Subject: A crewed submersible for our survey ship

We inspect outfalls, cables and wrecks for coastal authorities, and we build most of our own field equipment. Our clients' scientists now want to see the seabed for themselves, deeper than divers go. We need one crewed research submersible for three people and 250 m, with two working arms. Plan on one boat a year.

A dive lasts 12 hours at a mean draw of 2.4 kW. Our chargers and spares are for 120 V DC. The boat must make 2 knots against the tide. The pilot needs to see all round, and the two observers ahead and down to the bottom. Each arm must lift 25 kg at full stretch, at least 1.3 m from its root. With both arms loaded like that, the boat should stay within 5 degrees of level. We work among ropes and nets.

If a dive goes wrong, the boat must come up without electricity. If it can't, the crew must live five days beyond the dive, and a diver must be able to undo the hatch from outside. On the surface the hatch sill has to stand at least 400 mm above the water. Windows are to ASME PVHO-1, and a class surveyor will witness the pressure test.

On deck, with everything stowed, there is room for 7.5 m length, 2.5 m width and 2.8 m height. The boat stands on a flat deck. The stern frame takes 8.5 t, crew included, on a single line that ends in a ring. Reckon with 2 g when a swell snatches it.

We have 1.2 million euros for material, bought units and labour. Our yard has lathes, mills, a paint shop, printers, and cutting, bending and welding for steel and aluminium. Regular suppliers do moulding, forging, casting, gear cutting, pressing, spinning and electronics.

## Design

## What 250 m and a 2 g snatch ask

- Sea pressure is 2.5 MPa on everything that stays dry.
- Energy is 12 h × 2.4 kW = 28.8 kWh.
- Lifting: 7.0 t estimated, 7.3 t with crew and payload. At 2 g that is 143 kN on one line.
- Trim: 50 kg in the jaws lies about 3.9 m ahead of the point of balance, so 197 kg m has to be countered.

## Three people and a tonne of batteries in 2.5 m of width

| Choice | Option | Result |
|---|---|---|
| Hull | Sphere of the barrel's 3.2 m³: 1.85 m outside | With 490 mm under it and 690 mm of tower, 3.03 m high: too high |
| | **Cylinder, 1,300 outside** | 2.48 m high; rolled from plate |
| Batteries | In the cabin | 1,056 kg high in the boat, and hydrogen beside the crew |
| | Pods abreast of the hull | 1,300 + 2 × 570 = 2,440 mm, before fairing and rails |
| | **Pods below the hull's flanks** | Outer edges at ±1,005 mm; they also carry the skids |
| Pitch trim | Pumping water over 4 m | 49 l each way, with a tank in the crowded bow |
| | **Sliding the batteries** | 1,150 kg × 0.16 m = 184 kg m, no added weight |
| Fairing | Hand-laid laminate | Moulds and long handwork for one boat |
| | **ASA sheet formed over plugs** | One plug for the bow, one for the tail |

The price aim also settles structural steel and lead-acid batteries.

## Keeping the sea out

The barrel has a 12 mm wall: 2.5 × 650 / 12 = 135 MPa. Rings and the bulkhead leave no bay over 460 mm. The tower, 640 mm across with a 25 mm wall, needs a large opening, so it stands in a 20 mm insert plate.

Two observers lie behind an acrylic dome, 910 mm inside and 70 mm thick. Its flange sits on a flat seat, milled after welding. The pilot's eyes are at eight tower windows, 37.5 mm thick over 134 mm openings.

The pods are 530 mm tubes with 8 mm walls: 2.5 × 265 / 8 = 83 MPa. V-bands hold their doors.

## Moving and working

Cylinder forces are at 80 bar. Loads on nozzle, planes and arms are estimates.

| Axis | Needs | Has, at its worst place |
|---|---|---|
| Propeller, 300 rpm | 215 N m | 7.5 kW motor through 6:1: 230 N m. At the 320 N m current limit: coupling 325, reducer 400, 28 mm shaft end 74 MPa without its keyway, whose notch must be worked out in 316 |
| Steering nozzle, ±35° | 1.4 kN × 0.15 m = 210 N m | 4.8 kN × 71 mm = 341 N m |
| Dive planes, ±25° | 200 N × 0.12 m = 24 N m | 4.8 kN × 67 mm = 322 N m |
| Arm swing, boat heeled 5° | 56 N m | 600 N m |
| Arm lift, level | 590 N m | 7.5 kN × 121 mm = 910 N m |
| Arm lift, 55° down, forearm level | 400 N m | 7.5 kN × 70 mm = 525 N m |
| Elbow, at ±60° | 190 N m | 10 kN × 32 mm = 320 N m |
| Wrist, load 100 mm off axis | 25 N m | 60 N m |
| Battery tray, 15° slope | 575 kg, with friction of 0.2: 2.6 kN | 6.7 kN at 250 m, where the return line is at sea pressure |
| Camera tilt, looking 45° up, in air | 14 kg × 0.4 m: 55 N m | 60 N m, barely: weigh the heads before ordering the unit |

At depth the sea pushes the 40 mm shaft inward with 3.1 kN. Two taper roller bearings take that and the thrust.

A turning nozzle steers even when the boat hardly moves, since it turns the propeller's jet. Two lift thrusters draw through the deck and blow down past the hull. A third, across the tail, swings the stern.

Each jaw cylinder pulls 14.5 kN. Through 35 mm levers that gives about 1.5 kN at each fingertip.

## Pieces and how they are made

| Pieces | Material | Process and what it asks |
|---|---|---|
| Hull and tower barrels | S355 | Openings cut flat, then rolled and seam welded |
| Cones, dished heads | S355 | Spun, then normalised |
| Rings, frames, fins, lugs | S355 | Cut from plate; hull rings in halves, to go inside |
| Sealing rings | S355 | Flame cut; 5 mm left for milling after welding |
| Guards | S355 tube | Sawn or bent, notched, welded |
| Bow and tail panels | ASA, 6 mm | Formed hot; draft on the straight part |
| Hoods, side panels | ASA, 6 mm | Bent hot over a form |
| Ballast tanks, ducts, cabin sheet | Aluminium 5052 | Cut, rolled or bent |
| Arm plates and tubes | Stainless 316 | Cut, welded; pin holes reamed in line |
| Fingers, crossheads | Stainless 420 | Cut, hardened |
| Propeller blades | Stainless 316 | Investment cast, welded to a turned hub |

Bought: dome, batteries, motors, reducer, thrusters, hydraulics, rotary actuators, pressure foam, lamps, sonar and cameras.

## Getting home

The drop weight is 40.3 l of steel, 317 kg; letting it go gives about 275 kg of lift. A hand pump in the cabin pulls its pin. Two air bottles hold 2 × 50 l × 150 bar = 15 m³. Blowing both 150 l ballast tanks at 250 m takes 300 l × 26 bar = 7.8 m³, by hand valves.

Oxygen is another 15 m³; three people use about 2 m³ a day. Lithium hydroxide curtains take up 22 kg of carbon dioxide, about seven days' worth, without a fan.

The hatch lid hangs on a torsion spring that bears 182 of its 198 N m. A three-armed spider locks it. A diver undoes the outer nut and swings the spider clear.

## Cables and hoses

Each pod has a 120 V string of ten batteries. Its feed has a 100 A fuse and a 120 A penetrator. Four penetrator plates serve the hull. Every pipe enters by the fore two, so that its stop valve is in the cabin. Arm and camera lines have loops at the moving joints.

## Building and opening it again

Hull, frames and tail are welded first; then the sealing faces and shaft bores are machined. Drive and cabin equipment enter through the 890 mm dome seat, and the shaft from aft. The dome closes the hull. Pods, ballast tanks and the foam between the frames follow, then fairing and guards, which are bolted on. For service, a battery tray slides out through its pod's aft door.

## Check against the brief

| Target | Verdict |
|---|---|
| Three people, 250 m | To be pressure tested before the surveyor. The insert plate sees an estimated 275 MPa at its surface, of the 345 at which 20 mm S355 yields; buckling must be worked out first |
| 12 h at 2.4 kW, 120 V | To be tested in cold water and with aged batteries: new, the 120 V strings hold 20 × 12 V × 145 Ah = 34.8 kWh, for 28.8. At 80%, the usual end of lead-acid, 27.8 are left: they must be renewed earlier, or be larger if the cold test asks it. Larger ones need larger pods, so this test comes before building |
| 2 knots | To be tested: about 1.2 kN drag, 2.5 kN thrust |
| Views | Not shown all round: from the tower's middle each of the eight windows opens at most 24° of its 45°, and guard tubes and arms cross the view, also from the bow dome. Sight lines must be drawn, and windows or tubes moved where they fail |
| 25 kg at full stretch, 1.3 m | Met on estimated arm weights: 1.46 m to the fingertips, 590 of 910 N m at the lift |
| Within 5° with both arms loaded | Missed on these estimates, at about 7.5°: the trays counter 184 of 197 kg m, but the water pumped out of the trim tank adds about 27 and the arms' own swing perhaps 50; some 12 kg m tip the boat by a degree. The trays need 80 mm more travel, 1,150 kg × 0.24 m = 276 kg m, and so longer pods and cylinders |
| Ropes and nets | To be tested: tube guards round bow and stern; the nozzle has no grille, and needs one if a rope gets past them |
| Up without electricity | Met by hand pump and hand valves, unless an arm is caught: 275 kg of lift from the weight, 300 l from the tanks |
| Five days | Met for oxygen and absorbent: 15 / 2 = 7.5 days and about 7, for 5.5 with the dive. Warmth, water and food aren't in the model: thermal bags and rations for three must be stowed |
| Hatch undone from outside | Met for the lock. The lid lifts only once the pressure is equal, and the equalising line's only valve is in the cabin, where a diver can't reach it: one that is worked from either side of the lid must replace it, outside by key only, so that no rope or net can open it to the sea |
| Sill 400 mm above water | To be tested: estimate 520 mm |
| PVHO-1 windows | To be tested before the surveyor, with their design sums and makers' certificates |
| 7.5 × 2.5 × 2.8 m | Met: 6.8 × 2.25 × 2.48 m, stowed, on two level skids |
| 8.5 t with crew | To be weighed: about 7.3 t |
| One line with a ring, 2 g | Missed by the latched hook, rated 8 t for about 7.3 t: at 2 g it bears 14.6 t. A heavier one, rated for at least twice the finished boat's weight, must take its place; to be tested. Its two M24 bolts, in double shear: 143 kN / (4 × 353 mm²) = 101 MPa; about 145 with the line 15° aslant; A4-70 bolts, which must be ordered, yield in shear near 260. The beam's bending under that pull must still be worked out |
| 1.2 million euros | Not costed: pieces and hours must be priced before release. Plate steel, lead-acid batteries, plug-formed panels and standard bought units serve it |

One weakness I can't accept: a caught arm can't be shed; the hand pump only opens its jaw. Each arm needs a release at its root that this pump works and that parts the hoses too; its weight at the bow has to be trimmed out. The model below still lacks every change I name here, and it can't be released for building without the arm release, the stronger hook, the new hatch valve, the trays' longer travel, the batteries' cold test, the sight lines, the price, and the sums for buckling, shaft keyway and lifting beam.

Trade-offs I accept:

- The single side thruster turns the boat but can't move it squarely sideways.
- The way through the hatch is 450 mm between the dogs; a mock-up must show that a hurt crew member can be lifted out.
- The observers' mat is only 1,660 mm long.
- The open lid needs its latch when the bow rises.

design.py (build123d, millimetres) builds the pieces and their assembly, and ends with product, the parts list, where each made piece names the folder of its shop programs. Its other words: bodies: what moves as one, the first standing still; joins: how the copies of a body hold; joints: a tree, each at 0 in the pose drawn; stops: copies that meet at the end of a range; loops: pins that close a linkage; couples: gears, screws, belts and cables; followers: pushed along until they touch; springs: their two ends; cables: drawn only; order: each copy with the way it comes from, and how far; show: about six seconds of the product at work; slings: cloth or cord fast to two bodies; yearly: how many are made in a year; spec: the ratings, loads, sizes and flows of such a product; drives: what moves each axis; tools: tool points with their payload. Part 1 of 7:

FILE: design.py
"""A three-person research submersible for 250 m. X forward, Y to port, Z up, the skids on z = 0."""

import functools
import math
from contextlib import contextmanager

from build123d import *


X, Y, Z = Vector(1, 0, 0), Vector(0, 1, 0), Vector(0, 0, 1)
PORT, STARBOARD = 1, -1
SIDES = {PORT: "Port", STARBOARD: "Starboard"}


def sin(degrees):
    return math.sin(math.radians(degrees))


def cos(degrees):
    return math.cos(math.radians(degrees))


def tan(degrees):
    return math.tan(math.radians(degrees))


def polar(radius, angle):
    return radius * cos(angle), radius * sin(angle)


def circle_of(radius, count, start=0):
    return [polar(radius, start + 360 * k / count) for k in range(count)]


def corners_of(x, y):
    return [(a * x, b * y) for a in (-1, 1) for b in (-1, 1)]


def at(origin=(0, 0, 0), z=Z, x=None):
    """The place at origin whose Z points along z, and whose X points toward x."""
    z = Vector(z).normalized()
    x = Vector(x) if x is not None else (X if abs(z.X) < 0.9 else Y)
    return Location(Plane(Vector(origin), (x - z * x.dot(z)).normalized(), z))


def across(x=0, y=0, z=0):
    """The place of a section across the boat: its Z points forward, its X to port."""
    return at((x, y, z), X, Y)


def upright(x=0, y=0, z=0):
    """The place of a side view: its X points forward, its Y up."""
    return at((x, y, z), -Y, X)


def spot(place, x=0, y=0, z=0):
    return (place * Pos(x, y, z)).position


def heading(place, way=Z):
    return spot(place, *way) - place.position


def sided(point, side):
    point = Vector(point)
    return Vector(point.X, side * point.Y, point.Z)


def between(start, end, x):
    """The point of a line at x."""
    return start + (end - start) * ((x - start.X) / (end.X - start.X))


def on_side(place, side, even="z"):
    """A place on the port side, or its image to starboard for a piece that is symmetric along its own axis `even`."""
    if side == PORT:
        return place
    x, z = (sided(heading(place, way), side) * (-1 if even == name else 1) for name, way in (("x", X), ("z", Z)))
    return at(sided(place.position, side), z, x)


# Threads and fasteners
PITCH = {3: 0.5, 4: 0.7, 6: 1, 8: 1.25, 10: 1.5, 12: 1.75, 16: 2, 20: 2.5, 24: 3}
CLEAR = {3: 3.4, 6: 7, 8: 9, 10: 11, 12: 13.5, 16: 17.5, 20: 22, 24: 25}
FLATS = {3: 5.5, 8: 13, 10: 16, 12: 18, 16: 24, 20: 30, 24: 36}
SOCKET_HEAD = {3: (5.5, 2.5), 6: (10, 5), 8: (13, 6), 10: (16, 8), 12: (18, 10), 16: (24, 14)}  # head, key
HEXAGON_HEAD = {10: 6.4, 12: 7.5, 16: 10, 20: 12.5, 24: 15}
LOCK_NUT = {8: (6.8, 9.2), 10: (8.4, 11.4), 12: (10.8, 14.4), 16: (14.8, 19.6), 20: (18, 24), 24: (21.5, 28.7)}  # hexagon, whole height
SHOULDER = {12: (10, 16, 18, 9), 16: (12, 18, 24, 11), 20: (16, 22, 30, 14)}  # ISO 7379: thread, its length, head, its height
PORT_PITCH = 1.5  # unions, valves, plugs and penetrators have the port thread M20 x 1.5 of ISO 9974, and seal on the face
WELD_GAP = 0.1
GROMMET_HOLE = 70
# Screws without a lock nut are set with medium thread locker

# Pressure hull
AXIS_Z = 1140
HULL_R, HULL_WALL, HULL_AFT, HULL_FORE = 650, 12, -2200, 330
# Rings and bulkhead are halves, sprung into the shell and butt welded. No bay is over 460 long: the shell collapses at twice the 25 bar of 250 m
RING_X, RING_BORE, BULKHEAD_X, FLOOR_DROP, LIMBER_D = (-2020, -1660, -940, -510, 300), 1130, -1300, 470, 50
# The tower stands in a thick insert plate: 160 MPa through the wall and 275 MPa at the surface, at 250 m
INSERT_T, INSERT_AFT, INSERT_ARC = 20, -470, 96
INSERT_R = HULL_R - HULL_WALL + INSERT_T
CONE_BORE, CONE_DEPTH = 890, 393
CONE = [(640, CONE_DEPTH), (507, 0, 48), (CONE_BORE / 2, 0)]  # its inside; spun with a flange at the small end
CONE_LENGTH = CONE_DEPTH + HULL_WALL
HEAD_RING_R, HEAD_RING_T, KNUCKLE_BORE = 540, 25, 1042.8
HEAD_RING_X = HULL_AFT - CONE_LENGTH - 2 * WELD_GAP - HEAD_RING_T / 2
AFT_HEAD = (760, 15, 40, 160)  # inside radius, wall, angle of the rim, centre hole
AFT_HEAD_X = HEAD_RING_X - HEAD_RING_T / 2 - WELD_GAP + AFT_HEAD[0] * cos(AFT_HEAD[2])
PLATE_X, PLATE_RISE = (-770, -1840), 25  # penetrator plates, and their angle above the axis
# Every pipe enters by the fore plates, so that its stop valve is in the cabin; the aft plates take cables only
GLAND_R, GLAND_RING, PIPES, AFT_CABLES = 48, 7, 6, 5
GLANDS = [*circle_of(GLAND_R, GLAND_RING, 360 / GLAND_RING), (0, 0)]
UNION_STEM, STOP_VALVE = 18, (3, 62)  # inside the plate: the stem; the valve's start and its length
FACE_STOCK, BORE_STOCK = 5, 2  # left on sealing faces, window seats and the shaft's bores, which are machined after welding

# Bow dome
DOME_X, DOME_R, DOME_WALL, DOME_FLANGE_R, DOME_FLANGE_T, DOME_PLAY = 760, 525, 70, 533, 28.4, 3.5  # a sponge strip centres the flange, which grows 0.8 a side in the sun
SEAT_R, SEAT_BORE, SEAT_T, SEAT_RECESS = 560, 890, 55, 1
SEAT_FACE_X = HULL_FORE + CONE_LENGTH + 2 * WELD_GAP + SEAT_T
DOME_GROOVE = (516, 526, 6.5)  # radii, depth under the ring's face
CUSHION_T, CUSHION_GAP = 1.5, 1.25  # the gaskets that keep acrylic off steel: free and fitted
SPACER_T, RETAINER_T, GASKET_T, DOME_SCREWS = 30, 12, 3, circle_of(547, 18)

# Tower and ports
TOWER_X, TOWER_R, TOWER_WALL, TOWER_FOOT, TOWER_TOP = -50, 320, 25, 1600, 2200
TOWER_KNUCKLE, SHOULDER_BORE, SHOULDER_WALL = 100, 552, 15
KNUCKLE_R = TOWER_R - SHOULDER_WALL - TOWER_KNUCKLE
PORT_Z, PORT_COUNT, PORT_HOLE, PORT_RISE = 2090, 8, 199.2, 35.1
WINDOW_D, WINDOW_T, PORT_OD, PORT_CLEAR, PORT_RING_T, PORT_SCREWS = 170, 40, 215, 148, 10, circle_of(98, 6, 30)
PORT_BORE, WINDOW_BORE, PORT_REBATE = 134, WINDOW_D + 0.6, (88.2, 6.2)  # the window is 1.27 times its opening, to PVHO-1
PORT_SEAT = [(PORT_BORE / 2, -80), (98.5, -80), (99.5, -79), (99.5, -35), (PORT_OD / 2, -35), (PORT_OD / 2, -1), (PORT_OD / 2 - 1, 0)]
WINDOW_SEAT = [(PORT_REBATE[0], 0), (PORT_REBATE[0], -PORT_REBATE[1]), (WINDOW_BORE / 2, -PORT_REBATE[1]), (WINDOW_BORE / 2, -WINDOW_T), (PORT_BORE / 2, -WINDOW_T)]
WINDOW = [(0, CUSHION_GAP - WINDOW_T), (WINDOW_D / 2 - 1, CUSHION_GAP - WINDOW_T), (WINDOW_D / 2, 1 + CUSHION_GAP - WINDOW_T), (WINDOW_D / 2, -0.5 - CUSHION_GAP), (WINDOW_D / 2 - 0.5, -CUSHION_GAP), (0, -CUSHION_GAP)]
PLATE = [(0, -WINDOW_T), (WINDOW_D / 2 - 1, -WINDOW_T), (WINDOW_D / 2, 1 - WINDOW_T), *WINDOW[3:5], (PORT_CLEAR / 2 - 1, -CUSHION_GAP), (PORT_CLEAR / 2 - 1, 0), (0, 0)]
HULL_OPENINGS = [(180 + side * (90 - PLATE_RISE), x, PORT_HOLE) for x in PLATE_X for side in SIDES]
INSERT_OPENINGS = [(INSERT_ARC / 2, TOWER_X, 2 * (TOWER_R + WELD_GAP))]
TOWER_OPENINGS = [(360 * (k + 0.5) / PORT_COUNT, PORT_Z, PORT_HOLE) for k in range(PORT_COUNT)]

# Hatch
HATCH_R, HATCH_BORE, HATCH_RING_T, LID_T, LID_BORE = 285, 510, 35, 30, 480
HATCH_RING_Z = TOWER_TOP + 2 * WELD_GAP + math.sqrt((TOWER_KNUCKLE + SHOULDER_WALL) ** 2 - (SHOULDER_BORE / 2 - KNUCKLE_R) ** 2)
HATCH_GROOVE = (264, 272, 4.7)
LID_Z = HATCH_RING_Z + HATCH_RING_T
# The dish meets its ring high up, so that its thrust does not roll the ring: 135 MPa at 250 m
LID_DISH, LID_DISH_Z = (500, 12, 27.94, 60), LID_Z - 425
# The lock, with heights from the dogs' underside. The spider is keyed to the spindle: by hand, or from outside by the tommy bar, it is swung under the dogs.
# The inner handle, a nut, then draws the lid onto its O-ring: 8 kN for 38 N m. The outer one stays on its shoulder; a rescuer undoes it, and the spider drops free
LID_BOSS_Z, LID_BOSS_T, SPIDER_T, SPIDER_R, SPIDER_W, DOG_R, UNDOGGED = 66, 61, 25, 245, 44, 225, -540
HANDLE_T, HANDLE_R, HANDLE_HUB, WASHER_T, THRUST_WASHER_T, SPINDLE_D, SPIDER_PLAY = 20, 110, 50, 4, 1.5, 28, 0.1
SPIDER_DROP, SPIDER_KEY, SPINDLE_SEALS = PITCH[24] * UNDOGGED / 360, (8, 7, 22, 10, -8), (103, 119)  # a groove between the O-rings is packed with grease
HANDLE_Z = (-SPIDER_T - WASHER_T - HANDLE_T, LID_BOSS_Z + LID_BOSS_T + THRUST_WASHER_T)
HANDLE_PIN, HANDLE_PIN_Z, TOMMY, TOMMY_Z = (6, 40), HANDLE_Z[0] + SPIDER_DROP - 3, (10, 200), 159
# A post on the lid stops the spider under the dogs, and clear of them a swing back. A shorter one keeps it from rising anywhere but under the dogs
SPIDER_SWING, STOP_POST_D, LID_POSTS = 60, 24, {"Stop post": (270, -24), "Baulk post": (324, SPIDER_DROP + 0.5)}  # angle, foot
STOP_POST_R = (SPIDER_W / 2 + STOP_POST_D / 2 + 0.1) / sin(SPIDER_SWING / 2)
LID_VALVES, LID_VALVE_LEAN, BOSS_PROUD = (150, 30), 19, 15  # round the lid: the equalising valve, the relief valve; each has a stop valve in the cabin
LID_BOSS = [(15, 0), (29, 0), (29.9, 0.9), (29.9, LID_BOSS_T - 2), (27.9, LID_BOSS_T), (14.5, LID_BOSS_T), (14.05, LID_BOSS_T - 0.5), (14.05, 2)]
SPINDLE = [(0, -63), (10, -63), (12, -61), (12, -28), (10, -28), (10, -22), (13.5, -22), (14, -21.5), (14, LID_BOSS_Z - 6), (18, LID_BOSS_Z - 6), (18, LID_BOSS_Z - 0.2), (14, LID_BOSS_Z - 0.2)]
SPINDLE += [corner for z, floor in zip((SPINDLE_SEALS[0], sum(SPINDLE_SEALS) / 2, SPINDLE_SEALS[1]), (11.6, 13, 11.6)) for corner in ((14, z - 2), (floor, z - 2), (floor, z + 2), (14, z + 2))]
SPINDLE += [(14, HANDLE_Z[1]), (10, HANDLE_Z[1]), (10, HANDLE_Z[1] + 5), (12, HANDLE_Z[1] + 5), (12, TOMMY_Z + 8), (10, TOMMY_Z + 10), (0, TOMMY_Z + 10)]
HINGE_X, HINGE_Z, HINGE_HALF, HINGE_T, HINGE_ROD, HINGE_EYE = 349, 2250, 242, 15, 20, 32
HINGE_NOSE, HINGE_LEAN, HINGE_PLATE, HATCH_OPEN = 250, 29, (45, 165, 10), 100  # front plate: from, to, thickness
AERIAL_X = -80
# The spring's legs stand in greased holes of the hatch ring, and its loop is bolted to the front plate
SPRING_WIRE, SPRING_COIL, SPRING_TIP, SPRING_LEG_Y, SPRING_HOLE, SPRING_BOLT = 12, 56, (-126, 58), 214, (13, 30), 100
SPRING_LOOP = HINGE_EYE - HINGE_PLATE[2] - SPRING_WIRE / 2
BUFFER, BUFFER_ALONG = (30, 15, 12), 64  # diameter, height, stud
# A spring latch behind the front plate rides on the starboard lug's rim, and drops under its tooth when the hatch is open. It is pulled by hand to shut the hatch
LATCH, LATCH_BOLT, LATCH_STEM, LATCH_STROKE, LATCH_ALONG, LATCH_PLAY, LUG_RIM = (20, 54), (14, 40), 8, 14, 37, 1, 34  # its square body and its bolt: across, length
LATCH_OUT = HINGE_EYE - HINGE_PLATE[2] - WELD_GAP - LATCH[0] / 2
LATCH_PROUD = LATCH_ALONG - math.sqrt(LUG_RIM**2 - (LATCH_OUT - LATCH_BOLT[0] / 2) ** 2)

BEAM_HALF, DECK, BELLY, SHOULDER_R = 1006, 760, -680, 260
TUMBLE_Z, TUMBLE_R, TUMBLE, BILGE_R = -345, 600, 12, 50
SEAM_Z, HEM_Z, BOW_HEM_Z, CHIN_HALF = 195, -620, -520, 450
PANEL_T, SEAM = 6, 2  # wall, half of a seam's width
FRAME_X = [115 - 745 * k for k in range(4)]
BOW = (260, 740, 578, 90)  # the knuckle, the end and its radius, half the knuckle's length
TAIL = (-2280, -4300, 64, 108)
PANEL_TRIM, DRAFT = 6, 1.1  # the formed ends are trimmed by so much; their straight part has draft
ACCESS_X, ACCESS_Z, ACCESS, ACCESS_SCREW, ACCESS_FRAME_T = -1036, -248, 184, 78, 15
WEB_T, FLANGE_W, FLANGE_T, FRAME_IN, FLANGE_INSET, SCREW_ROW = 8, 100, 6, 340, PANEL_T + 0.1, 25
CHIN_SCREWS, CHIN_TAB_Y = (-20, 20), 390
DECK_SCREWS, SIDE_SCREWS, HEM_SCREWS = (420, 680), (360, SEAM_Z + 35, SEAM_Z - 35, 0, -250), (-545, -595)
# Along the level seam, the side panels are screwed to straps that are glued into the hoods, and the bow panels to tabs
STRAP, STRAP_T, STRAP_SCREWS, SEAM_TAB_W, BOW_TAB_X = (630, 76), 12, [(x, -SCREW_ROW) for x in (-120, 120)], 36, (385, 500, 690)
SEAM_TAB_SCREWS = [(0, -SCREW_ROW), (0, SCREW_ROW)]
DECK_GLAND_AT, DECK_GLAND = (380, 230), (25, 44, 30, 5)  # hole, flange, height, bore
# Bosses stand on the frames and come out through the seams: three for each rail, one for the aft tag line's eye
RAIL_BOSS_Z, EYE_BOSS_Z, FRAME_BOSS_D, FRAME_BOSS_HOLE, EYE_BOSS_T = 476, 415, 40, 52, 30
FRAME_BOSS_Y = BEAM_HALF - FLANGE_INSET + WELD_GAP
FRAME_BOSSES = [*((x, RAIL_BOSS_Z) for x in FRAME_X[1:]), (FRAME_X[3], EYE_BOSS_Z)]
TAIL_TAB_X, TAIL_TAB_Y, DECK_RIB_X, DECK_RIB_HALF = (-3000, -4020), 35, (RING_X[3], -955, -1165, -1620, -1860, -2100), 250

# What the frames carry
# The bottles stay aboard between refits. Their valves point aft, behind the middle side panels, and each is charged by a capped valve behind the access cover
BOTTLES, BOTTLE_D, BOTTLE_FORE, BOTTLE_LENGTH = {"Oxygen bottle": (850, -5), "Air bottle": (800, -265)}, 229, 215, 1500
CHARGING_Y, CHARGING_PLATE, CHARGING_PITCH, CHARGING_VALVES = 932, 120, 64, {"Oxygen": (-1, "G3/4"), "Air": (1, "G5/8")}  # aft or fore, thread to DIN 477
COLLAR_SCREWS = circle_of(140, 2, 45)
FRAME_CABLE_WAY, UPPER_CABLE_WAY, ANODE = (940, -385), (690, 140), (390, -595)
TRANSDUCERS, TRANSDUCER, SENSOR_STUD = [(600, 680), (480, -520)], (60, 70), 8  # the telephone's upper and lower one
TANK_LENGTH, TANK_T, TANK_BOLTS, TANK_VENT, VENT_GAP = 620, 4, [(880, 280), (455, 665)], 708, 3
TANK_PATH = [(985, 190), (985, 739, 235), (380, 739, 8), (380, 585, 8), (715, 190)]
TANK_X, TANK_BOSS, TANK_ANODE, ANODE_PAD, VENT_SEAL_T = (FRAME_X[0] + FRAME_X[1]) / 2, (36, 40), (-450, 660), (60, 12), 1.5  # abreast of the tower, so that the boat floats level
TANK_SPACER = (FRAME_X[0] - FRAME_X[1] - WEB_T - TANK_LENGTH) / 2 - TANK_T - WELD_GAP
DECK_FOAM_LENGTH = 470  # two blocks of pressure foam of the tanks' section, at the point of balance
DECK_FOAM_ROD = DECK_FOAM_LENGTH + 50
BILGE_FOAM, BILGE_FOAM_LENGTH = [(545, -385), (905, -385), (905, -535), (400, -535)], TANK_LENGTH + 2 * TANK_T  # under the air bottles, between spacers as the tanks are
BILGE_RODS, BILGE_ROD = [(600, -420), (860, -420)], 800
TUNNEL_D, TUNNEL_WALL, THRUSTER_SCREWS = 219, 4, (-30, 30)
# Each lift thruster draws through a grille in the deck; a duct leads its jet round the hull, and straight down between pod and trim tank
LIFT_TUNNEL_X, LIFT_TUNNEL_Y, LIFT_TUNNEL_HALF, LIFT_LEAN, GRILLE_T, GRILLE_SLOT, GRILLE_PITCH = -1580, 610, 150, 15, 6, 11, 15
DUCT_W, DUCT_T, DUCT_MOUTH, DUCT_DEPTH, DUCT_FLANGE, DUCT_FLANGE_T, DUCT_END = 250, 3, 222, 142, (300, 234), 10, -830
DUCT_SCREWS = corners_of(140, 80)
LIFT_MOUTH = Vector(LIFT_TUNNEL_Y, DECK - FLANGE_INSET - GRILLE_T - WELD_GAP)
TRIM_X, TRIM_Z, TRIM_D, TRIM_WALL, TRIM_END, TRIM_LENGTH, TRIM_SADDLES, TRIM_PORT = -1480, 305, 324, 8, 25, 1080, (-280, 280), (0, -135)
WEIGHT_X, WEIGHT_TOP, WEIGHT, WEIGHT_LUG_T, RELEASE_Z, RELEASE_PIN, RELEASE_STROKE = -160, 395, (560, 480, 150), 20, 445, 25, 50
FORK_T, RELEASE_SCREWS = 15, [(-40, 0), (40, 0)]

# Lifting beam
LIFT_LUG_X, LIFT_LUG_T, LIFT_LUG_TOP, HOOK_X = (-1354, -694), 40, 2125, -945
LIFT_BEAM_X, LIFT_BEAM_Z, CHANNEL, LIFT_BOLTS = (-1540, -560), 1985, (100, 50, 8), [(-65, 0), (65, 0)]
# The fore lug's foot reaches from ring to ring, the aft one's crosses the bulkhead, and saddles join each to the webs of a frame.
# At 2 g, with the wire leading 15 degrees any way, the shell carries 145 MPa and the saddles 220
LIFT_LUG_HALF, LIFT_FOOT, LIFT_TOE, SADDLE_X, SADDLE_T, SADDLE_WAY = 106, (-256, RING_X[3] - FLANGE_T / 2 - WELD_GAP - LIFT_LUG_X[1]), 30, (FRAME_X[2], FRAME_X[1]), 20, (290, 690)
HOOK_BOLTS = [(-100, 0), (100, 0)]  # M24: 145 MPa of shear at 2 g, with the wire leading 15 degrees

# Battery pods
POD_Y, POD_Z, POD_R, POD_WALL, POD_AFT, POD_FORE = 720, 315, 265, 8, -2190, 335
POD_RING_R, POD_RING_T, POD_RING_X = 285, 15, [40 - 320 * k for k in range(7)]
POD_FLANGE_T, POD_FLANGE_BORE, POD_GROOVE = 25, 500, (259, 267, 4.7)
# A spigot centres each door; the V-band rides up the flanks on the flanges' backs, and draws their faces together
DOOR_SPIGOT, FLANK_R, FLANK_ANGLE, BAND_T = (255, 3), 274, 20, 3
POD_HEAD = (258, 8, 85, 0)
DOOR_VALVES, DOOR_VALVE_LEAN = (90, 270), 17  # round the aft door: the purge valve, the relief valve
PURGE_VALVE = (32, 12)  # its body, and the thread for its cap
GRIP_SPLAY, GRIP_D, GRIP_RISE, GRIP_BEND, GRIP_LEAN = 12, 12, 50, 20, 50  # its legs stand square on the door
GRIP_PATH = [Vector(x * sin(GRIP_SPLAY), 0, cos(GRIP_SPLAY)) * (POD_HEAD[0] + POD_HEAD[1] + WELD_GAP + z * GRIP_RISE) for x, z in ((-1, 0), (-1, 1), (1, 1), (1, 0))]
POD_BOSS_X, BOSS_HOLE, POD_BOSS = (-1955, -2045), 60, [(10, -40), (29, -40), (29.9, -39.1), (29.9, -2), (27.9, 0), (10, 0)]
POD_BOSS_TOP, POD_UNION_X = POD_R + 22, (-1735, -1820)
LEG_BOLTS = [(y, 345) for y in (-150, 0, 150)]
SKID_W, SKID_BAR_T, SKID_T, SKID_AFT, SKID_FORE, SKID_SINK, SKID_SCREW_X = 100, 8, 20, -2080, 390, 20, [200 - 540 * k for k in range(5)]
POD_RAIL_Y, POD_RAIL, TRAY_T, TRAY_ENDS, TRAY_END_T, TRAY_TRAVEL = 165, (30, 5), 3, (-2135, 385), 12, (-160, 60)
POD_MIDDLE, RAIL_WAY_D, RAIL_WAY_Z = (POD_AFT + POD_FORE) / 2, 8, 23  # the cylinder's pipes pass through a rail, under the shoes
# Each shoe sits on a welded post, which takes its side load, 2.3 kN at 2 g; the washer bears on the post, so that the acetal is not clamped
SHOE, SHOE_BACK, SHOE_PAD, SHOE_PLAY, SHOE_X = (80, 60, 20), -18, 8, 0.5, [210 - 540 * k for k in range(5)]
SHOE_POST_D, SHOE_POST_Y = 20, 115
SHOE_SLOT = (POD_RAIL_Y - POD_RAIL[0] - SHOE_PLAY - SHOE_POST_Y, SHOE_BACK + SHOE[1]), (-SHOE_PAD - POD_RAIL[1] - SHOE_PLAY, -SHOE_PAD)
TRAY_Z = POD_RAIL[0] + SHOE_PAD - math.sqrt((POD_R - POD_WALL - WELD_GAP) ** 2 - POD_RAIL_Y**2)
TRAY_PIN_X, TRAY_PIN_DROP = -2100, 42
TRAY_PATH = [(-177, 60), (-177, 0, 4), (177, 0, 4), (177, 60)]
# Three banks of four, each between two tie rods. A rubber grid spaces the cases and a rubber strip lies on them, so that each may be 2 over or under size
BATTERY, BANK, TIE_D, BATTERY_GAP, GRID_T, STRIP_T, STRIP_GAP = (178, 324, 275), 4, 8, 8, 10, 6, 5
TIE_X = [-1920 + (BANK * (BATTERY[0] + BATTERY_GAP) + BATTERY_GAP + TIE_D) * k for k in range(4)]
BATTERY_X = [x + (TIE_D + BATTERY_GAP) / 2 + (BATTERY[0] + BATTERY_GAP) * (k + 0.5) for x in TIE_X[:-1] for k in range(BANK)]
HOLD_BAR, CONTACTOR_X, CONTACTOR_SCREWS = (40, 8), -2030, [(0, -70), (0, 70)]

# Main drive, with lengths forward from the face of the shaft boss
BOSS_X, SHAFT_D, BOSS_SCREWS, GEAR_SCREWS = -2765, 40, circle_of(90, 6), circle_of(114, 6)
SHAFT_BOSS = [(50 + 2 * tan(30), 0), (110, 0), (110, -35), (79.9, -35), (79.9, -83), (77.9, -85), (44.6, -85), (44.6, -55), (36, -55), (36, -20.2), (50, -20.2), (50, -2)]
CUP_Z, BEARING_T, LANTERN_Z, LANTERN_LENGTH, GEAR_RATIO = (65, 90), 18.25, 45, 225, 6  # taper roller bearings 30207; at 300 rpm the propeller takes 215 N m at most
THRUST_HOUSING = [(40.5, -20), (49, -20), (49.95, -18), (49.95, -12.5), (46.8, -12.5), (46.8, -7.5), (49.95, -7.5), (49.95, 0), (110, 0), (110, LANTERN_Z), (54.95, LANTERN_Z), (54.95, 133), (54, 134), (37, 134), (35.98, 132), (35.98, CUP_Z[1]), (32, CUP_Z[1]), (32, CUP_Z[0]), (35.98, CUP_Z[0]), (35.98, 25), (39.98, 25), (39.98, -19)]
# What the face seal weeps drains from the chamber ahead of it, by a hose to the leak probe. The bearings run in grease between two lip seals
LIP_SEALS, DRAIN_Z = {"Aft": (SHAFT_D, 7, 37), "Fore": (28, 8, 123.5)}, 31  # shaft, width, place
GREASE_NIPPLE_D = 6  # thread, major diameter
GREASE_NIPPLE_DEEP = 5.5  # length of the thread
GREASE_NIPPLE_AF = 7  # hexagon, across flats
GREASE_NIPPLE_BODY = 3  # height of the hexagon
GREASE_NIPPLE_ANGLE = 0  # the head's lean from the thread's axis
GREASE_NIPPLE_Z = 3  # height at which the head's axis leaves the thread's
GREASE_NIPPLE_OUT = 0  # along the head's axis to its foot
GREASE_NIPPLE_HEAD = 6.5  # diameter of the head's bead, which the coupler grips
LANTERN = [(56, 0), (125, 0), (125, LANTERN_LENGTH), (104, LANTERN_LENGTH), (103, LANTERN_LENGTH - 1), (103, 15), (55, 15), (55, 1)]
GEAR_Z, GEAR_LENGTH, MOTOR_LENGTH, MOTOR_FOOT_Z, MOTOR_FOOT_Y, CRADLE_T = LANTERN_Z + LANTERN_LENGTH, 185, 420, -160, 90, 6
COUPLING_Z, COUPLING_KEY, PROPELLER_KEY = (137, 257), (8, 7, 40, 10, 164), (10, 8, 60, 13, 10)  # keys: width, height, length, floor, middle
CRADLE_PATH = [(-300, -FLOOR_DROP), (-235, -FLOOR_DROP, 14), (-150, MOTOR_FOOT_Z - CRADLE_T, 14), (150, MOTOR_FOOT_Z - CRADLE_T, 14), (235, -FLOOR_DROP, 14), (300, -FLOOR_DROP)]

# Propeller, on a taper of 1:10 with a DIN 6885 key and an M24 nut
PROPELLER_X, HUB_FLATS, HUB_HALF, HUB_BORE, KEY_PLAY, KEYWAY_W = -4510, 100, 55, 29, 0.3, 10.07
PROPELLER_HUB = [(HUB_BORE / 2, -HUB_HALF), (42, -HUB_HALF), (60, 14 - HUB_HALF), (60, HUB_HALF - 8), (49, HUB_HALF), (SHAFT_D / 2, HUB_HALF)]
TAPER_Z = PROPELLER_X + HUB_HALF - BOSS_X
# The shaft is longer than the lathe: its ends are pressed to their shoulders into a bored tube and welded, and it is straightened to 0.05
SHAFT_TUBE, SHAFT_TUBE_Z, SHAFT_SPIGOT, SHAFT_PRESS = (38, 8), (-1120, -130), (13, 80), 0.04
TAIL_SHAFT = [(0, TAPER_Z - 145), (10, TAPER_Z - 145), (12, TAPER_Z - 143), (12, TAPER_Z - 106), (10, TAPER_Z - 106), (10, TAPER_Z - 100), (15, TAPER_Z - 100), (SHAFT_D / 2, TAPER_Z)]
THRUST_SHAFT = [(SHAFT_D / 2, CUP_Z[0] - BEARING_T), (17.51, CUP_Z[0] - BEARING_T), (17.51, 104), (16.3, 104), (16.3, 108), (17.5, 108), (17.5, 121), (16, 122.5), (14, 122.5), (14, 189), (13, 190), (0, 190)]
BLADE = [(HUB_FLATS / 2 + WELD_GAP, 24, 52, 16), (110, 62, 40, 14), (190, 105, 27, 10), (270, 118, 19.5, 8.5), (330, 95, 16, 7), (372, 35, 14.4, 5)]  # radius, half width, pitch angle, half thickness

# Tail frame, with heights from the hull's axis
TAIL_T, SHELF_Z, STERN_TUBE, STERN_TUBE_X = 10, -32.5, (89, 8), (-4260, BOSS_X - 55.1)
STERN_HOUSING_X, STERN_BEARING, BEARING_SCREW_Z = -4440, (40.2, 55, 160), 100
FLOOD_D, FLOOD_Y, FLOOD_X = 16, 19, (-4200, -2880)  # upright holes beside the fins vent and drain the stern tube, and feed its bearing
STERN_HOUSING = [(28.5, 0), (50, 0), (55, 30), (55, 198), (53, 200), (44.6, 200), (44.6, 179.9), (24, 179.9), (24, STERN_BEARING[2]), (27.48, STERN_BEARING[2]), (27.48, 2)]
FIN_AFT, FIN_FORE, FIN_TOP, FIN_BOTTOM, STAY_LUG_X, STAY_LUG_REACH = -4110, -3640, 640, -565, (-3847, -2900), 104
TUNNEL_X, TUNNEL_Z, TUNNEL_HALF, TUNNEL_MITRE, SIDE_THRUSTER_Y = -3500, 170, 415, 25, 120
# Pressure foam under the shelf lifts the stern: with a crew of three and 60 l in the trim tank, the boat hovers within a degree of level.
# Each block: its middle along the boat, its length, its size across its rod and along it. The side blocks hang on upright rods
FOAM, FOAM_TOP, FOAM_ROD_Z, SIDE_FOAM_Y = {"Fore": (-3010, 250, 330, 540), "Aft": (-3232, 190, 275, 460), "Side": (-2798, 170, 276, 400)}, -52, -190, 545
FIN_FOAM = ("Fore", "Aft")
PACK_AT, PACK_SCREWS = (-3080, 230), corners_of(120, 70)

# Steering nozzle
NOZZLE_R, NOZZLE_WALL, NOZZLE_HALF, STEERED, STEERING = 415, 10, 100, 15, 35
PINTLE_D, PINTLE_Z, PINTLE_SINK, ARM_BOSS_T, PIVOT_BUSH_FLANGE = 60, 455, 20, 35.4, 2
PINTLES = {"Upper pintle": 50, "Lower pintle": 40}  # what stands out of the boss: the lower one locates the nozzle; the upper one floats
PINTLE_BOSS = [(8, -50), (29, -50), (PINTLE_D / 2, -49), (PINTLE_D / 2, -1), (29, 0), (10.5, 0), (10, -0.5), (10, -PINTLE_SINK), (8, -PINTLE_SINK)]
DOUBLER, DOUBLER_Z = (430, 30, 8), PINTLE_Z + 20
NOZZLE_OPENINGS = [(angle, 0, PINTLE_D + 2 * WELD_GAP) for angle in (90, 270)]
PIVOT_BUSH = [(10.5, -17), (12.5, -17), (13.03, -16), (13.03, 0), (17, 0), (17, PIVOT_BUSH_FLANGE), (10.5, PIVOT_BUSH_FLANGE), (10.05, PIVOT_BUSH_FLANGE - 0.5), (10.05, -16.5)]  # the bore closes by 0.05 as it is pressed in
TILLER_T, TILLER_R, TILLER_Z, STEERING_RAM_X = 20, 90, 450, -4080

STOCK_X, STOCK_Z, STOCK_D, STOCK_HALF, STOCK_PIN_Y, STOCK_PLAY, DIVING = -3800, -75, 36, 520, 450, 0.2, 25
BLOCK_Y, BLOCK, BLOCK_SCREWS, SLEEVE_D, SLEEVE_WALL = 145, (100, 70, 40), (-34, 34), 48.3, 6
PLANE_TILLER_R, PLANE_TILLER_Y, PLANE_RAM_X = 75, -50, -3370

# Hydraulic cylinders: bore, rod, stroke, closed length, width of the base's eye, of the rod's eye
RAMS = {"Steering": (32, 16, 110, 375, 19.2, 19.2), "Plane": (32, 16, 66, 397, 19.2, 19.2), "Lift": (40, 20, 180, 365, 64.4, 19.2), "Elbow": (40, 20, 116, 342, 54, 29.4), "Tray": (40, 20, TRAY_TRAVEL[1] - TRAY_TRAVEL[0], 405, 19.2, 19.2)}
RAM_PIN, RAM_FLOOR, RAM_PISTON = 16, 45, 30

# Bow guard and rails, port side
GUARD_D, GUARD_WALL, GUARD_BEND, POST_X, POST_Y, BAR_Z, BAR_HALF = 65, 4, 200, 1410, 786, (490, 1682), 825
RAIL_Y, RAIL_AFT, RAIL_JOINT_X, RAIL_FLANGE_T, RAIL_BOLTS = 1072, -2180, 392, 10, [(-52, 0), (52, 0)]
FOOT_T, FOOT_X = 10, POD_RING_X[0] + POD_RING_T / 2
POST_FOOT, POST_TOP = (Vector(POST_X, POST_Y, z) for z in BAR_Z)
RAIL_END = Vector(RAIL_JOINT_X + RAIL_FLANGE_T + WELD_GAP, RAIL_Y, BAR_Z[1])
POD_GUARD_PATH = [POST_FOOT, Vector(260, 1057, BAR_Z[0]), Vector(FOOT_X + FOOT_T + WELD_GAP, 1057, BAR_Z[0])]
KEEL_PATH = [Vector(POST_X, 690, BAR_Z[0]), Vector(792, 490, 80), Vector(FOOT_X + FOOT_T + WELD_GAP, 490, 80)]
BRACE_PATH, APEX, BOOM_END = [Vector(POST_X, POST_Y, 1596), Vector(640, 750, 1290)], Vector(520, 470, 1850), Vector(POST_X, 100, BAR_Z[1])
KNEE_PATH, SPUR_FOOT = [between(*BRACE_PATH, 680), between(POST_TOP, RAIL_END, 545)], between(POST_TOP, RAIL_END, 485)
RAIL_WAY, BRACE_WAY, SPUR_WAY = (RAIL_END - POST_TOP).normalized(), (BRACE_PATH[1] - BRACE_PATH[0]).normalized(), (APEX - SPUR_FOOT).normalized()

# The guard is bolted to two flat stubs on each side, which come out through the fairing
STUB, STUB_HOLE, GUSSET_T, GUSSET_DROP = (50, 15), 58, 10, 90
GUSSET = at(between(*BRACE_PATH, 700), BRACE_WAY.cross(-X), X)
SPUR_BOLT = at(APEX - SPUR_WAY * 110, SPUR_WAY.cross(X), X)
STUBS = {"Brace": GUSSET * Pos(0, GUSSET_DROP, -(GUSSET_T + STUB[1]) / 2), "Apex": SPUR_BOLT * Pos(0, 0, -(GUARD_D + STUB[1]) / 2)}
BRACKET_T, BRACKET_W, EYE_BOLT = 20, 50, (35, 63, 13, 27)  # DIN 580 M16: eye and collar, outside, collar's height, thread
TAG_EYE_X, TAG_EYE = 470, (50, 24, 24)  # for the fore tag lines: width, hole, its height over the rail

# Stern guard
STAY_D, HOOP_X, HOOP_R, STAY_Z, STAY_FORE, EYE_X = 55, -4880, 445, (-645, 714), -2850, -4460
SIDE_GUARD_Y, SIDE_GUARD_BOLT_X, HOOP_ARC = 1040, -2275, 179.99
TOP_STAY_PATH = [Vector(HOOP_X - 28, 0, AXIS_Z + HOOP_R + 40), Vector(-4108, 0, AXIS_Z + STAY_Z[1]), Vector(STAY_FORE, 0, AXIS_Z + STAY_Z[1])]
LOW_STAY_PATH = [Vector(HOOP_X, 0, AXIS_Z - HOOP_R), Vector(-4218, 0, AXIS_Z + STAY_Z[0]), Vector(STAY_FORE, 0, AXIS_Z + STAY_Z[0])]
SIDE_GUARD_PATH = [Vector(HOOP_X, HOOP_R, AXIS_Z), Vector(-4205, SIDE_GUARD_Y, AXIS_Z), Vector(SIDE_GUARD_BOLT_X + 40, SIDE_GUARD_Y, AXIS_Z)]

# Each tube: diameter, path, and its fish mouths and bolt holes as (point, direction, diameter)
MOUTH, STAY_MOUTH, HORN = GUARD_D + 2 * WELD_GAP, STAY_D + 2 * WELD_GAP, 10
BUSH_D, BUSH_WALL = 25, 6
TUBES = {
    "Cross bar": (GUARD_D, [Vector(POST_X, -BAR_HALF, BAR_Z[0]), Vector(POST_X, BAR_HALF, BAR_Z[0])], []),
    "Post": (GUARD_D, [POST_FOOT, POST_TOP], [(POST_FOOT, Y, MOUTH), (POST_TOP, Y, MOUTH)]),
    "Fore rail": (GUARD_D, [POST_TOP, RAIL_END + RAIL_WAY * 20], [(POST_TOP, Y, MOUTH), (POST_TOP, Z, MOUTH)]),
    "Pod guard": (GUARD_D, POD_GUARD_PATH, [(POST_FOOT, Y, MOUTH), (POST_FOOT, Z, MOUTH)]),
    "keel tube": (GUARD_D, KEEL_PATH, [(KEEL_PATH[0], Y, MOUTH)]),
    "Brace": (GUARD_D, BRACE_PATH, [(BRACE_PATH[0], Z, MOUTH)]),
    "knee": (GUARD_D, KNEE_PATH, [(KNEE_PATH[0], BRACE_WAY, MOUTH), (KNEE_PATH[1], RAIL_WAY, MOUTH)]),
    "boom": (GUARD_D, [BOOM_END, APEX], [(BOOM_END, Y, MOUTH), (APEX, SPUR_WAY, MOUTH)]),
    "spur": (GUARD_D, [SPUR_FOOT, APEX + SPUR_WAY * 55], [(SPUR_FOOT, RAIL_WAY, MOUTH), (SPUR_BOLT.position, heading(SPUR_BOLT), BUSH_D + 2 * WELD_GAP)]),
    "Side rail": (GUARD_D, [Vector(RAIL_JOINT_X - RAIL_FLANGE_T - WELD_GAP, RAIL_Y, BAR_Z[1]), Vector(RAIL_AFT, RAIL_Y, BAR_Z[1])], []),
    "Top stay": (STAY_D, TOP_STAY_PATH, [(Vector(HOOP_X, 0, AXIS_Z + HOOP_R), Y, STAY_MOUTH)]),
    "Low stay": (STAY_D, LOW_STAY_PATH, [(LOW_STAY_PATH[0], Y, STAY_MOUTH)]),
    "Side guard": (STAY_D, SIDE_GUARD_PATH, [(SIDE_GUARD_PATH[0], Z, STAY_MOUTH), (Vector(SIDE_GUARD_BOLT_X, SIDE_GUARD_Y, AXIS_Z), Z, BUSH_D + 2 * WELD_GAP)]),
}

# Arms. Each: height of the lift pin, and swing, lift and elbow as they stand
ARMS = {STARBOARD: (600, 98, -35, 35), PORT: (880, -100, -13, 8)}
SWING_X, SWING_Y, SWING, LIFT, ELBOW = 1570, 737, 120, (-55, 35), 60
SWING_REACH = math.hypot(SWING_X - POST_X, SWING_Y - POST_Y)
ACTUATOR_D, ACTUATOR_Z, ACTUATOR_FEET, ACTUATOR_SCREWS = 110, (10, 270), (50, 230), circle_of(30, 4, 45)
YOKE_T, YOKE_HALF, YOKE_BACK, LIFT_PIN_X, LIFT_RAM_Z, LIFT_EYE = 15, 47.5, 60, 95, 122, (440, 70)
ARM_D, ARM_WALL, ARM_DROP, ARM_ROOT, ARM_END, ARM_CAP_T, EAR_T = 140, 4, 75, 45, 640, 12, 10
EAR_Y, LUG_Y = YOKE_HALF + PIVOT_BUSH_FLANGE + 0.3, 9.8
ARM_TIE_X, ARM_TIE = 380, (7.6, 1.8)

# Elbow, under its boot
ELBOW_X, ELBOW_RISE, CRANK, ELBOW_RAM_BASE = 755, 24, 66, (355, -ARM_DROP - 15)
LINK_Y, LINK_T, FORK_Y, ELBOW_FORK_T, BOOT_HALF, BOOT_CUFF, BOOT_BAND = 15, 10, 27.3, 12, 115, 26, 1.11

# Wrist and jaw, with lengths from the housing's near end, WRIST_X beyond the elbow
WRIST_X, WRIST_LENGTH, WRIST_WALL_Z, WRIST_SCREWS, WRIST_MOTOR_SCREWS = 130, 245, (125, 140), corners_of(30, 50), circle_of(37, 4, 45)
WRIST_HOUSING = [(48, 0), (ARM_D / 2 - 1, 0), (ARM_D / 2, 1), (ARM_D / 2, WRIST_LENGTH - 6), (ARM_D / 2 - 6, WRIST_LENGTH), (52, WRIST_LENGTH), (51, WRIST_LENGTH - 2), (51, WRIST_WALL_Z[1]), (25, WRIST_WALL_Z[1]), (25, WRIST_WALL_Z[0]), (47, WRIST_WALL_Z[0]), (47, 1)]
WRIST_SLEEVE = [(47, 0), (50, 0), (51.045, 2), (51.045, WRIST_LENGTH - WRIST_WALL_Z[1]), (47, WRIST_LENGTH - WRIST_WALL_Z[1]), (46.1, WRIST_LENGTH - WRIST_WALL_Z[1] - 1), (46.1, 1)]  # laminate: it insulates the spindle from the housing
SPINDLE_Z, JAW_RAM_Z, PALM_Z, PALM_T, PALM_SCREWS = (150, 180), 195, 275, 15, corners_of(24, 31)
WRIST_SPINDLE = [(13, SPINDLE_Z[0]), (45, SPINDLE_Z[0]), (45.95, SPINDLE_Z[0] + 2), (45.95, PALM_Z), (32, PALM_Z), (31, PALM_Z - 1), (31, JAW_RAM_Z), (24, JAW_RAM_Z), (24, SPINDLE_Z[1]), (12.5, SPINDLE_Z[1]), (12.5, SPINDLE_Z[0] + 0.5)]
FINGER_Z, FINGER_Y, FINGER_T, FINGER_LEVER, FINGER_BALL, JAW_CHEEK_T, JAW_STROKE = 320, 52, 15, 35, 16, 12, 6.6
CROSSHEAD, JAW_GAP = (46, 44), FINGER_T + 1.6
FINGER_BUSH = (12, 14)
# The jaw's oil comes through the rotator's shaft, and two sealed tubes lead it on into the cylinder's base. A nut round them holds the spindle
ROTOR_END, OIL_WAYS, OIL_BORE, OIL_TUBE, OIL_SOCKET = JAW_RAM_Z - 1, [(4.5, 0), (-4.5, 0)], 3, (6, 21), 10

# Tube clamps to DIN 3015-2, size 6, and the foot that each clamped unit has: two M12 at 90
CLAMP, CLAMP_SCREW_X, CLAMP_GAP = (115, 44.5, 45), (-45, 45), 1

# Lamps, sonar and rescue buoy, each in the frame of its clamp
LAMP_D, LAMP_REACH, SONAR_Y, SONAR_REACH, SONAR_HOOP, SONAR_ROD, BUOY_X, BUOY_Y = 150, 165, 560, 135, (150, 268), 16, 795, 78
LAMP_FOOT_T, LAMP_NUT, SONAR_BEND = 25, 8, 40
SONAR_HOOP_PATH = [Vector(0, y * SONAR_HOOP[0], z * SONAR_HOOP[1]) for y, z in ((-1, 0), (-1, 1), (1, 1), (1, 0))]

# Camera
PAN_X, PAN_Y, PANNED, PAN, TILT_Z, TILT, CAMERA_DIP = 1705, -258, 45, 90, 1455, (-5, 85), 40
MOUNT_T, MOUNT_HALF, MOUNT_CLAMP_Y, MOUNT_BACK_X, MOUNT_DROP, PAN_SCREWS = 15, 110, (-70, 70), 1515, 215, circle_of(42, 4, 45)
MOUNT_Z = BAR_Z[1] - CLAMP[1] - MOUNT_T
CAMERA_YOKE_HALF, CAMERA_YOKE_T, CAMERA_YOKE_W, CAMERA_DROP, TILT_SCREWS = 150, 12, 100, 335, [(-20, 0), (20, 0)]
CAMERAS, CAMERA_SCREW_X = {"Camera": (-62, 150, 450), "Flash": (82, 110, 260)}, (-30, 30)  # across the yoke, diameter, length

# Cabin
FLOOR_X, FLOOR_HALF, FLOOR_NOSE, FLOOR_T, FLOOR_SCREW_Y, FLOOR_WAY = (BULKHEAD_X + 25, 680), 420, 210, 8, 280, (-992, 395)
FLOOR_Z = AXIS_Z - FLOOR_DROP + FLOOR_T
# Trim weights lie on the foremost ring; the yard fits as many as level the boat, before the floor goes in
TRIM_WEIGHT_R, TRIM_WEIGHT_T, TRIM_WEIGHTS, TRIM_BOLTS = 605, 25, 3, [(side * 150, -510) for side in SIDES]
DOOR_HOLE, DOOR_R, DOOR_T, DOOR_SCREWS, CABLE_WAY, PIPE_WAY = 630, 350, 8, circle_of(335, 6), (250, 500), (575, 70)
PROBE_AT, PROBE = (60, -610), (24, 40)  # a leak probe stands in the bilge on each face of the bulkhead
# Bought units: width, height, depth. Each stands on a plate with an ear at each end
UNITS = {"Distribution box": (300, 170, 140), "Scrubber": (260, 190, 200), "Oxygen panel": (220, 160, 90), "Motor controller": (320, 180, 160), "Trim pump": (320, 160, 180), "Emergency battery": (200, 160, 170), "Hand pump": (160, 90, 130), "Blow valve": (160, 90, 110), "Rebreather": (150, 110, 220), "Absorbent case": (230, 245, 445), "Shuttle block": (110, 50, 50), "Monitor": (300, 200, 240), "Telephone": (220, 130, 110), "Radio": (160, 60, 150), "Air monitor": (150, 70, 60), "Cabin lamp": (120, 50, 45)}
UNIT_EAR, UNIT_PLATE_T, WALL_R = 14, 6, 480
WALL_UNITS = [("Motor controller", -1, -45), ("Trim pump", -1, 225), ("Distribution box", 1, 90), ("Scrubber", 1, 30), ("Scrubber", 1, 150), ("Oxygen panel", 1, -14), ("Oxygen panel", 1, 194)]  # face, angle
# Seven days beyond the dive, three people breathe out 22 kg of carbon dioxide. Curtains of lithium hydroxide take it up without a fan,
# so that the emergency batteries' 1250 Wh are left for the leak alarm, the air monitor, one cabin lamp two hours a day, and the telephone a tenth of the time
FLOOR_UNITS = [(name, -1130, side * y) for name, y in (("Emergency battery", 335), ("Absorbent case", 126)) for side in SIDES]
DOOR_UNITS = [*(("Rebreather", Pos(y, 130) * Rot(0, 0, 90)) for y in (-120, 0, 120)), ("Air monitor", Pos(0, 275)), *(("Cabin lamp", Pos(side * 245, 110) * Rot(0, 0, 90)) for side in SIDES)]
FLOOR_RINGS = [x for x in (*RING_X, TOWER_X) if x > BULKHEAD_X]
FLOOR_SCREWS = [(x, side * FLOOR_SCREW_Y) for x in FLOOR_RINGS for side in SIDES]
# The observers lie on the mat, which is clear from the stores to the dome. The pilot sits above them with his eyes at the tower's ports, 975 under the hatch spindle,
# on a board that lies on both desks. It folds aft, and leaves the way from the floor to the hatch free; the desks are the steps
MAT_AFT, MAT_T = -980, 20
DESK_X, DESK_Y, DESK_Z, DESK_T, DESK_BRACKET_X, DESK_SCREW_Y, DESK_UNIT_Y = (-490, 290), (210, 560), 40, 8, (-460, -110, 270), (360, 490), 380
THWART_X, THWART, THWART_ROD, THWART_CUSHION, THWART_FOLD = -350, (380, 238, 10), 12, (340, 380, 60), 184  # the board: length, half width, thickness
PIVOT_BLOCK, PIVOT_SCREWS = (60, 25, 22), [(-19, 0), (19, 0)]

PIVOT_Y = THWART[1] + 0.3 + PIVOT_BLOCK[1] / 2
DESK_UNITS = {PORT: [("Blow valve", -390, 90), ("Hand pump", -285, 90)], STARBOARD: [("Blow valve", -390, 90), ("Radio", -300, 90), ("Telephone", -195, 90), ("Monitor", 80, 0)]}  # along the boat, turn
CONSOLE_X, CONSOLE_Y, CONSOLE_W, CONSOLE_T, CONSOLE_SCREWS = 80, 255, 420, 3, [(x, y) for x in (-26, 286) for y in (-170, 170)]
CONSOLE_PATH = [(-42, 0), (0, 0, 4), (0, 95, 4), (260, 165, 4), (260, 0, 4), (302, 0)]
CONTROLS = {"Stop button": (60, 160, 22.5), "Joystick": (70, -140, 40), "Depth gauge": (205, 130, 80), "Ammeter": (205, 20, 80), "Compass": (75, 70, 80), "Helm indicator": (75, -40, 80)}  # up the slope, aft, hole
BOARD, BOARD_AT, BOARD_HOLES, BOARD_DROP, PANE_T = (100, 70, 1.6), (205, -120), corners_of(45, 30), 20, 3

BOW_CABLE_WAY, BOW_CABLE_HOLE, STEERING_HOSE, STEERING_HOLE, GLAND_HOLE, STRAND = (680, 125), 56, (-3900, 60), 25, 16, 10  # the bow's cables leave the fairing beside the brace


# Ways of modelling
def outline(*corners, mode=Mode.ADD):
    """A polygon in the sketch at hand; a corner's third number is its radius."""
    face = Face(Wire.make_polygon([corner[:2] for corner in corners]))
    for x, y, *radius in corners:
        if radius:
            face = face.fillet_2d(radius[0], [face.vertices().sort_by_distance((x, y, 0))[0]])
    add(face, mode=mode)


def holes(diameter, points):
    """Round holes in the sketch at hand."""
    with Locations(*points):
        Circle(diameter / 2, mode=Mode.SUBTRACT)


def slab(thickness):
    """The sketch as a plate, half of it on each side of its plane."""
    extrude(amount=thickness / 2, both=True)


def turned(profile, mode=Mode.ADD):
    """A profile of (radius, z), revolved about Z."""
    with BuildSketch(Plane.XZ) as section:
        outline(*profile)
    revolve(section.sketch, Axis.Z, mode=mode)


def rod(start, end, diameter, mode=Mode.ADD):
    run = Vector(end) - Vector(start)
    add(Solid.make_cylinder(diameter / 2, run.length, Plane(at(start, run))), mode=mode)


def disc(diameter, low, high, mode=Mode.ADD):
    rod((0, 0, low), (0, 0, high), diameter, mode)


def block(xs, ys, zs, mode=Mode.ADD):
    (x0, x1), (y0, y1), (z0, z1) = map(sorted, (xs, ys, zs))
    add(Solid.make_box(x1 - x0, y1 - y0, z1 - z0, Plane((x0, y0, z0))), mode=mode)


def hexagon(flats, low, high, mode=Mode.ADD):
    with BuildSketch(Plane.XY.offset(low)) as section:
        RegularPolygon(flats / 2, 6, major_radius=False)
    extrude(section.sketch, high - low, mode=mode)


def drill(diameter, points, way, depth):
    """Plain holes that start at the points."""
    add([Solid.make_cylinder(diameter / 2, depth, Plane(at(point, way))) for point in points], mode=Mode.SUBTRACT)


def tap(size, points, way, depth):
    """Blind threads, each with its core hole three pitches deeper, and the drill's point."""
    core, deep = (size - PITCH[size]) / 2, depth + 3 * PITCH[size]
    profile = [(0, 0, 0), (size / 2, 0, 0), (size / 2, 0, depth), (core, 0, depth), (core, 0, deep), (0, 0, deep + core / tan(59))]
    hole = Solid.revolve(Face(Wire.make_polygon(profile)), 360, Axis.Z)
    add([at(point, way) * hole for point in points], mode=Mode.SUBTRACT)


def level(points, z):
    return [(x, y, z) for x, y in points]


def sheet_section(path, wall):
    """The corners of bent sheet that lies to the left of a path; a corner's third number is the bend's inside radius."""
    points = [Vector(*corner[:2]) for corner in path]
    lefts = [Z.cross(b - a).normalized() for a, b in zip(points, points[1:])]
    near, far = [], []
    for corner, point, a, b in zip(path, points, lefts[:1] + lefts, lefts + lefts[-1:]):
        other = point + (a + b) * (wall / (1 + a.dot(b)))
        turns_left = a.cross(b).Z > 0
        near.append((point.X, point.Y, *(r + wall * turns_left for r in corner[2:])))
        far.append((other.X, other.Y, *(r + wall * (not turns_left) for r in corner[2:])))
    return near + far[::-1]


def barrel(radius, wall, low, high, openings=()):
    """A rolled shell about Z, with its seam at +X. Each opening (angle, z, diameter) is cut in the flat, so that its edge stands square to the plate."""
    inner = radius - wall
    disc(2 * radius, low, high)
    disc(2 * inner, low, high, Mode.SUBTRACT)
    for angle, z, diameter in openings:
        rim = [(math.tan(math.asin(u / inner)), z + v) for u, v in circle_of(diameter / 2, 48)]
        ends = [Wire([Edge.make_spline([Vector(x, x * slope, height) for slope, height in rim], periodic=True, parameters=list(range(49)))]) for x in (0.7 * inner, radius + 5)]
        add(Rot(0, 0, angle) * Solid.make_loft(ends, ruled=True), mode=Mode.SUBTRACT)


def sector(start, arc, low, high, mode):
    """A wedge of the hull about Z, from the angle start."""
    with BuildSketch(Plane.XY.offset(low)) as section:
        outline((0, 0), *(polar(2 * HULL_R, start + arc * share) for share in (0, 0.5, 1)))
    extrude(section.sketch, high - low, dir=Z, mode=mode)


def dished(radius, wall, rim, hole):
    """A spherical cap about +Z with its centre at the origin: inside radius, wall, the angle of its rim, its centre hole."""
    Sphere(radius + wall, rotation=(0, 90, 0))
    Sphere(radius, rotation=(0, 90, 0), mode=Mode.SUBTRACT)
    turned([(hole / 2, radius * cos(rim) / 2), polar(radius / 2, 90 - rim), polar(2 * radius, 90 - rim), (2 * radius, 2 * radius), (hole / 2, 2 * radius)], Mode.INTERSECT)


def bent_tube(path, radius, diameter, wall):
    """Tube along a path of corners, or rod if wall is 0."""
    with BuildLine() as line:
        FilletPolyline(*path, radius=radius)
    with BuildSketch(Plane(at(path[0], Vector(path[1]) - Vector(path[0])))) as section:
        Circle(diameter / 2)
        if wall:
            Circle(diameter / 2 - wall, mode=Mode.SUBTRACT)
    sweep(section.sketch, line.line)


def notch(point, way, diameter):
    """The fish mouth for another tube that runs through the point."""
    rod(Vector(point) - Vector(way).normalized() * 150, Vector(point) + Vector(way).normalized() * 150, diameter, Mode.SUBTRACT)


# Standard parts
def make_socket_screw(size, length):
    """ISO 4762."""
    head, key = SOCKET_HEAD[size]
    with BuildPart() as part:
        turned([(0, -length), (size / 2 - 0.6, -length), (size / 2, 0.6 - length), (size / 2, 0), (head / 2, 0), (head / 2, 0.9 * size), (head / 2 - 0.09 * size, size), (0, size)])
        hexagon(key, 0.45 * size, size, Mode.SUBTRACT)
    return part.part


def make_button_screw(length):
    """ISO 7380, M6."""
    with BuildPart() as part:
        turned([(0, -length), (2.4, -length), (3, 0.6 - length), (3, 0), (5.25, 0), (5.25, 0.5), (4.75, 1.3), (2.3, 3.3), (0, 3.3)])
        hexagon(4, 1.3, 3.3, Mode.SUBTRACT)
    return part.part


def make_countersunk_screw(length):
    """ISO 10642, M8."""
    with BuildPart() as part:
        turned([(0, -length), (3.2, -length), (4, 0.8 - length), (4, -4.96), (8.96, 0), (0, 0)])
        hexagon(5, -3.5, 0, Mode.SUBTRACT)
    return part.part


def make_bolt(size, length):
    """ISO 4017."""
    with BuildPart() as part:
        hexagon(FLATS[size], 0, HEXAGON_HEAD[size])
        turned([(0, -length), (size / 2 - 0.6, -length), (size / 2, 0.6 - length), (size / 2, 0), (0, 0)])
    return part.part


def make_nut(size, height):
    """ISO 4032 and ISO 4035."""
    with BuildPart() as part:
        hexagon(FLATS[size], 0, height)
        disc(size, 0, height, Mode.SUBTRACT)
    return part.part


def make_lock_nut(size):
    """ISO 7040."""
    flats, height = LOCK_NUT[size]
    with BuildPart() as part:
        hexagon(FLATS[size], 0, flats)
        turned([(0, flats), (0.47 * FLATS[size], flats), (0.4 * FLATS[size], height), (0, height)])
        disc(size, 0, height, Mode.SUBTRACT)
    return part.part


def make_ring(bore, outside, height):
    """A washer, a plain bush or a cartridge seal."""
    with BuildPart() as part:
        disc(outside, 0, height)
        disc(bore, 0, height, Mode.SUBTRACT)
    return part.part


def make_shoulder_screw(diameter, length):
    """ISO 7379; the shoulder is 0.05 under size."""
    thread, run, head, height = SHOULDER[diameter]
    with BuildPart() as part:
        shank = diameter / 2 - 0.025
        turned([(0, -length - run), (thread / 2 - 1, -length - run), (thread / 2, 1 - length - run), (thread / 2, -length), (shank - 0.5, -length), (shank, 0.5 - length), (shank, 0), (head / 2, 0), (head / 2, height - 1), (head / 2 - 1, height), (0, height)])
        hexagon(diameter / 2, height / 2, height, Mode.SUBTRACT)
    return part.part


def make_set_screw(length):
    """ISO 4026, M8."""
    with BuildPart() as part:
        turned([(0, -length), (3.4, -length), (4, 0.6 - length), (4, 0), (0, 0)])
        hexagon(4, -5, 0, Mode.SUBTRACT)
    return part.part


def make_grooved_pin(diameter, length, low, high):
    with BuildPart() as part:
        Cylinder(diameter / 2, length, align=(Align.CENTER, Align.CENTER, Align.MIN))
        chamfer(part.edges().filter_by(GeomType.CIRCLE), diameter / 10)
        disc(diameter + 0.08, low, min(high, length - 2))
    return part.part


def make_grommet(plate):
    r, half = GROMMET_HOLE / 2, plate / 2
    with BuildPart() as part:
        turned([(r - 3, -half - 3, 2), (r + 5, -half - 3, 2), (r + 5, -half), (r, -half), (r, half), (r + 5, half), (r + 5, half + 3, 2), (r - 3, half + 3, 2)])
    return part.part


def make_o_ring(bore, cord):
    with BuildPart() as part:
        Torus((bore + cord) / 2, cord / 2)
    return part.part


def make_key(width, height, length):
    """DIN 6885 A: along Z, standing on x = 0."""
    with BuildPart() as part:
        with BuildSketch(Plane.YZ):
            SlotOverall(length, width, rotation=90)
        extrude(amount=height)
    return part.part


# Pieces
def make_hull_barrel():
    with BuildPart() as part:
        barrel(HULL_R, HULL_WALL, HULL_AFT, HULL_FORE, HULL_OPENINGS)
        sector(180 - INSERT_ARC / 2 - 0.01, INSERT_ARC + 0.02, INSERT_AFT - WELD_GAP, HULL_FORE, Mode.SUBTRACT)
    return part.part


def make_hull_insert():
    with BuildPart() as part:
        barrel(INSERT_R, INSERT_T, INSERT_AFT, HULL_FORE, INSERT_OPENINGS)
        sector(0, INSERT_ARC, INSERT_AFT, HULL_FORE, Mode.INTERSECT)
    return part.part
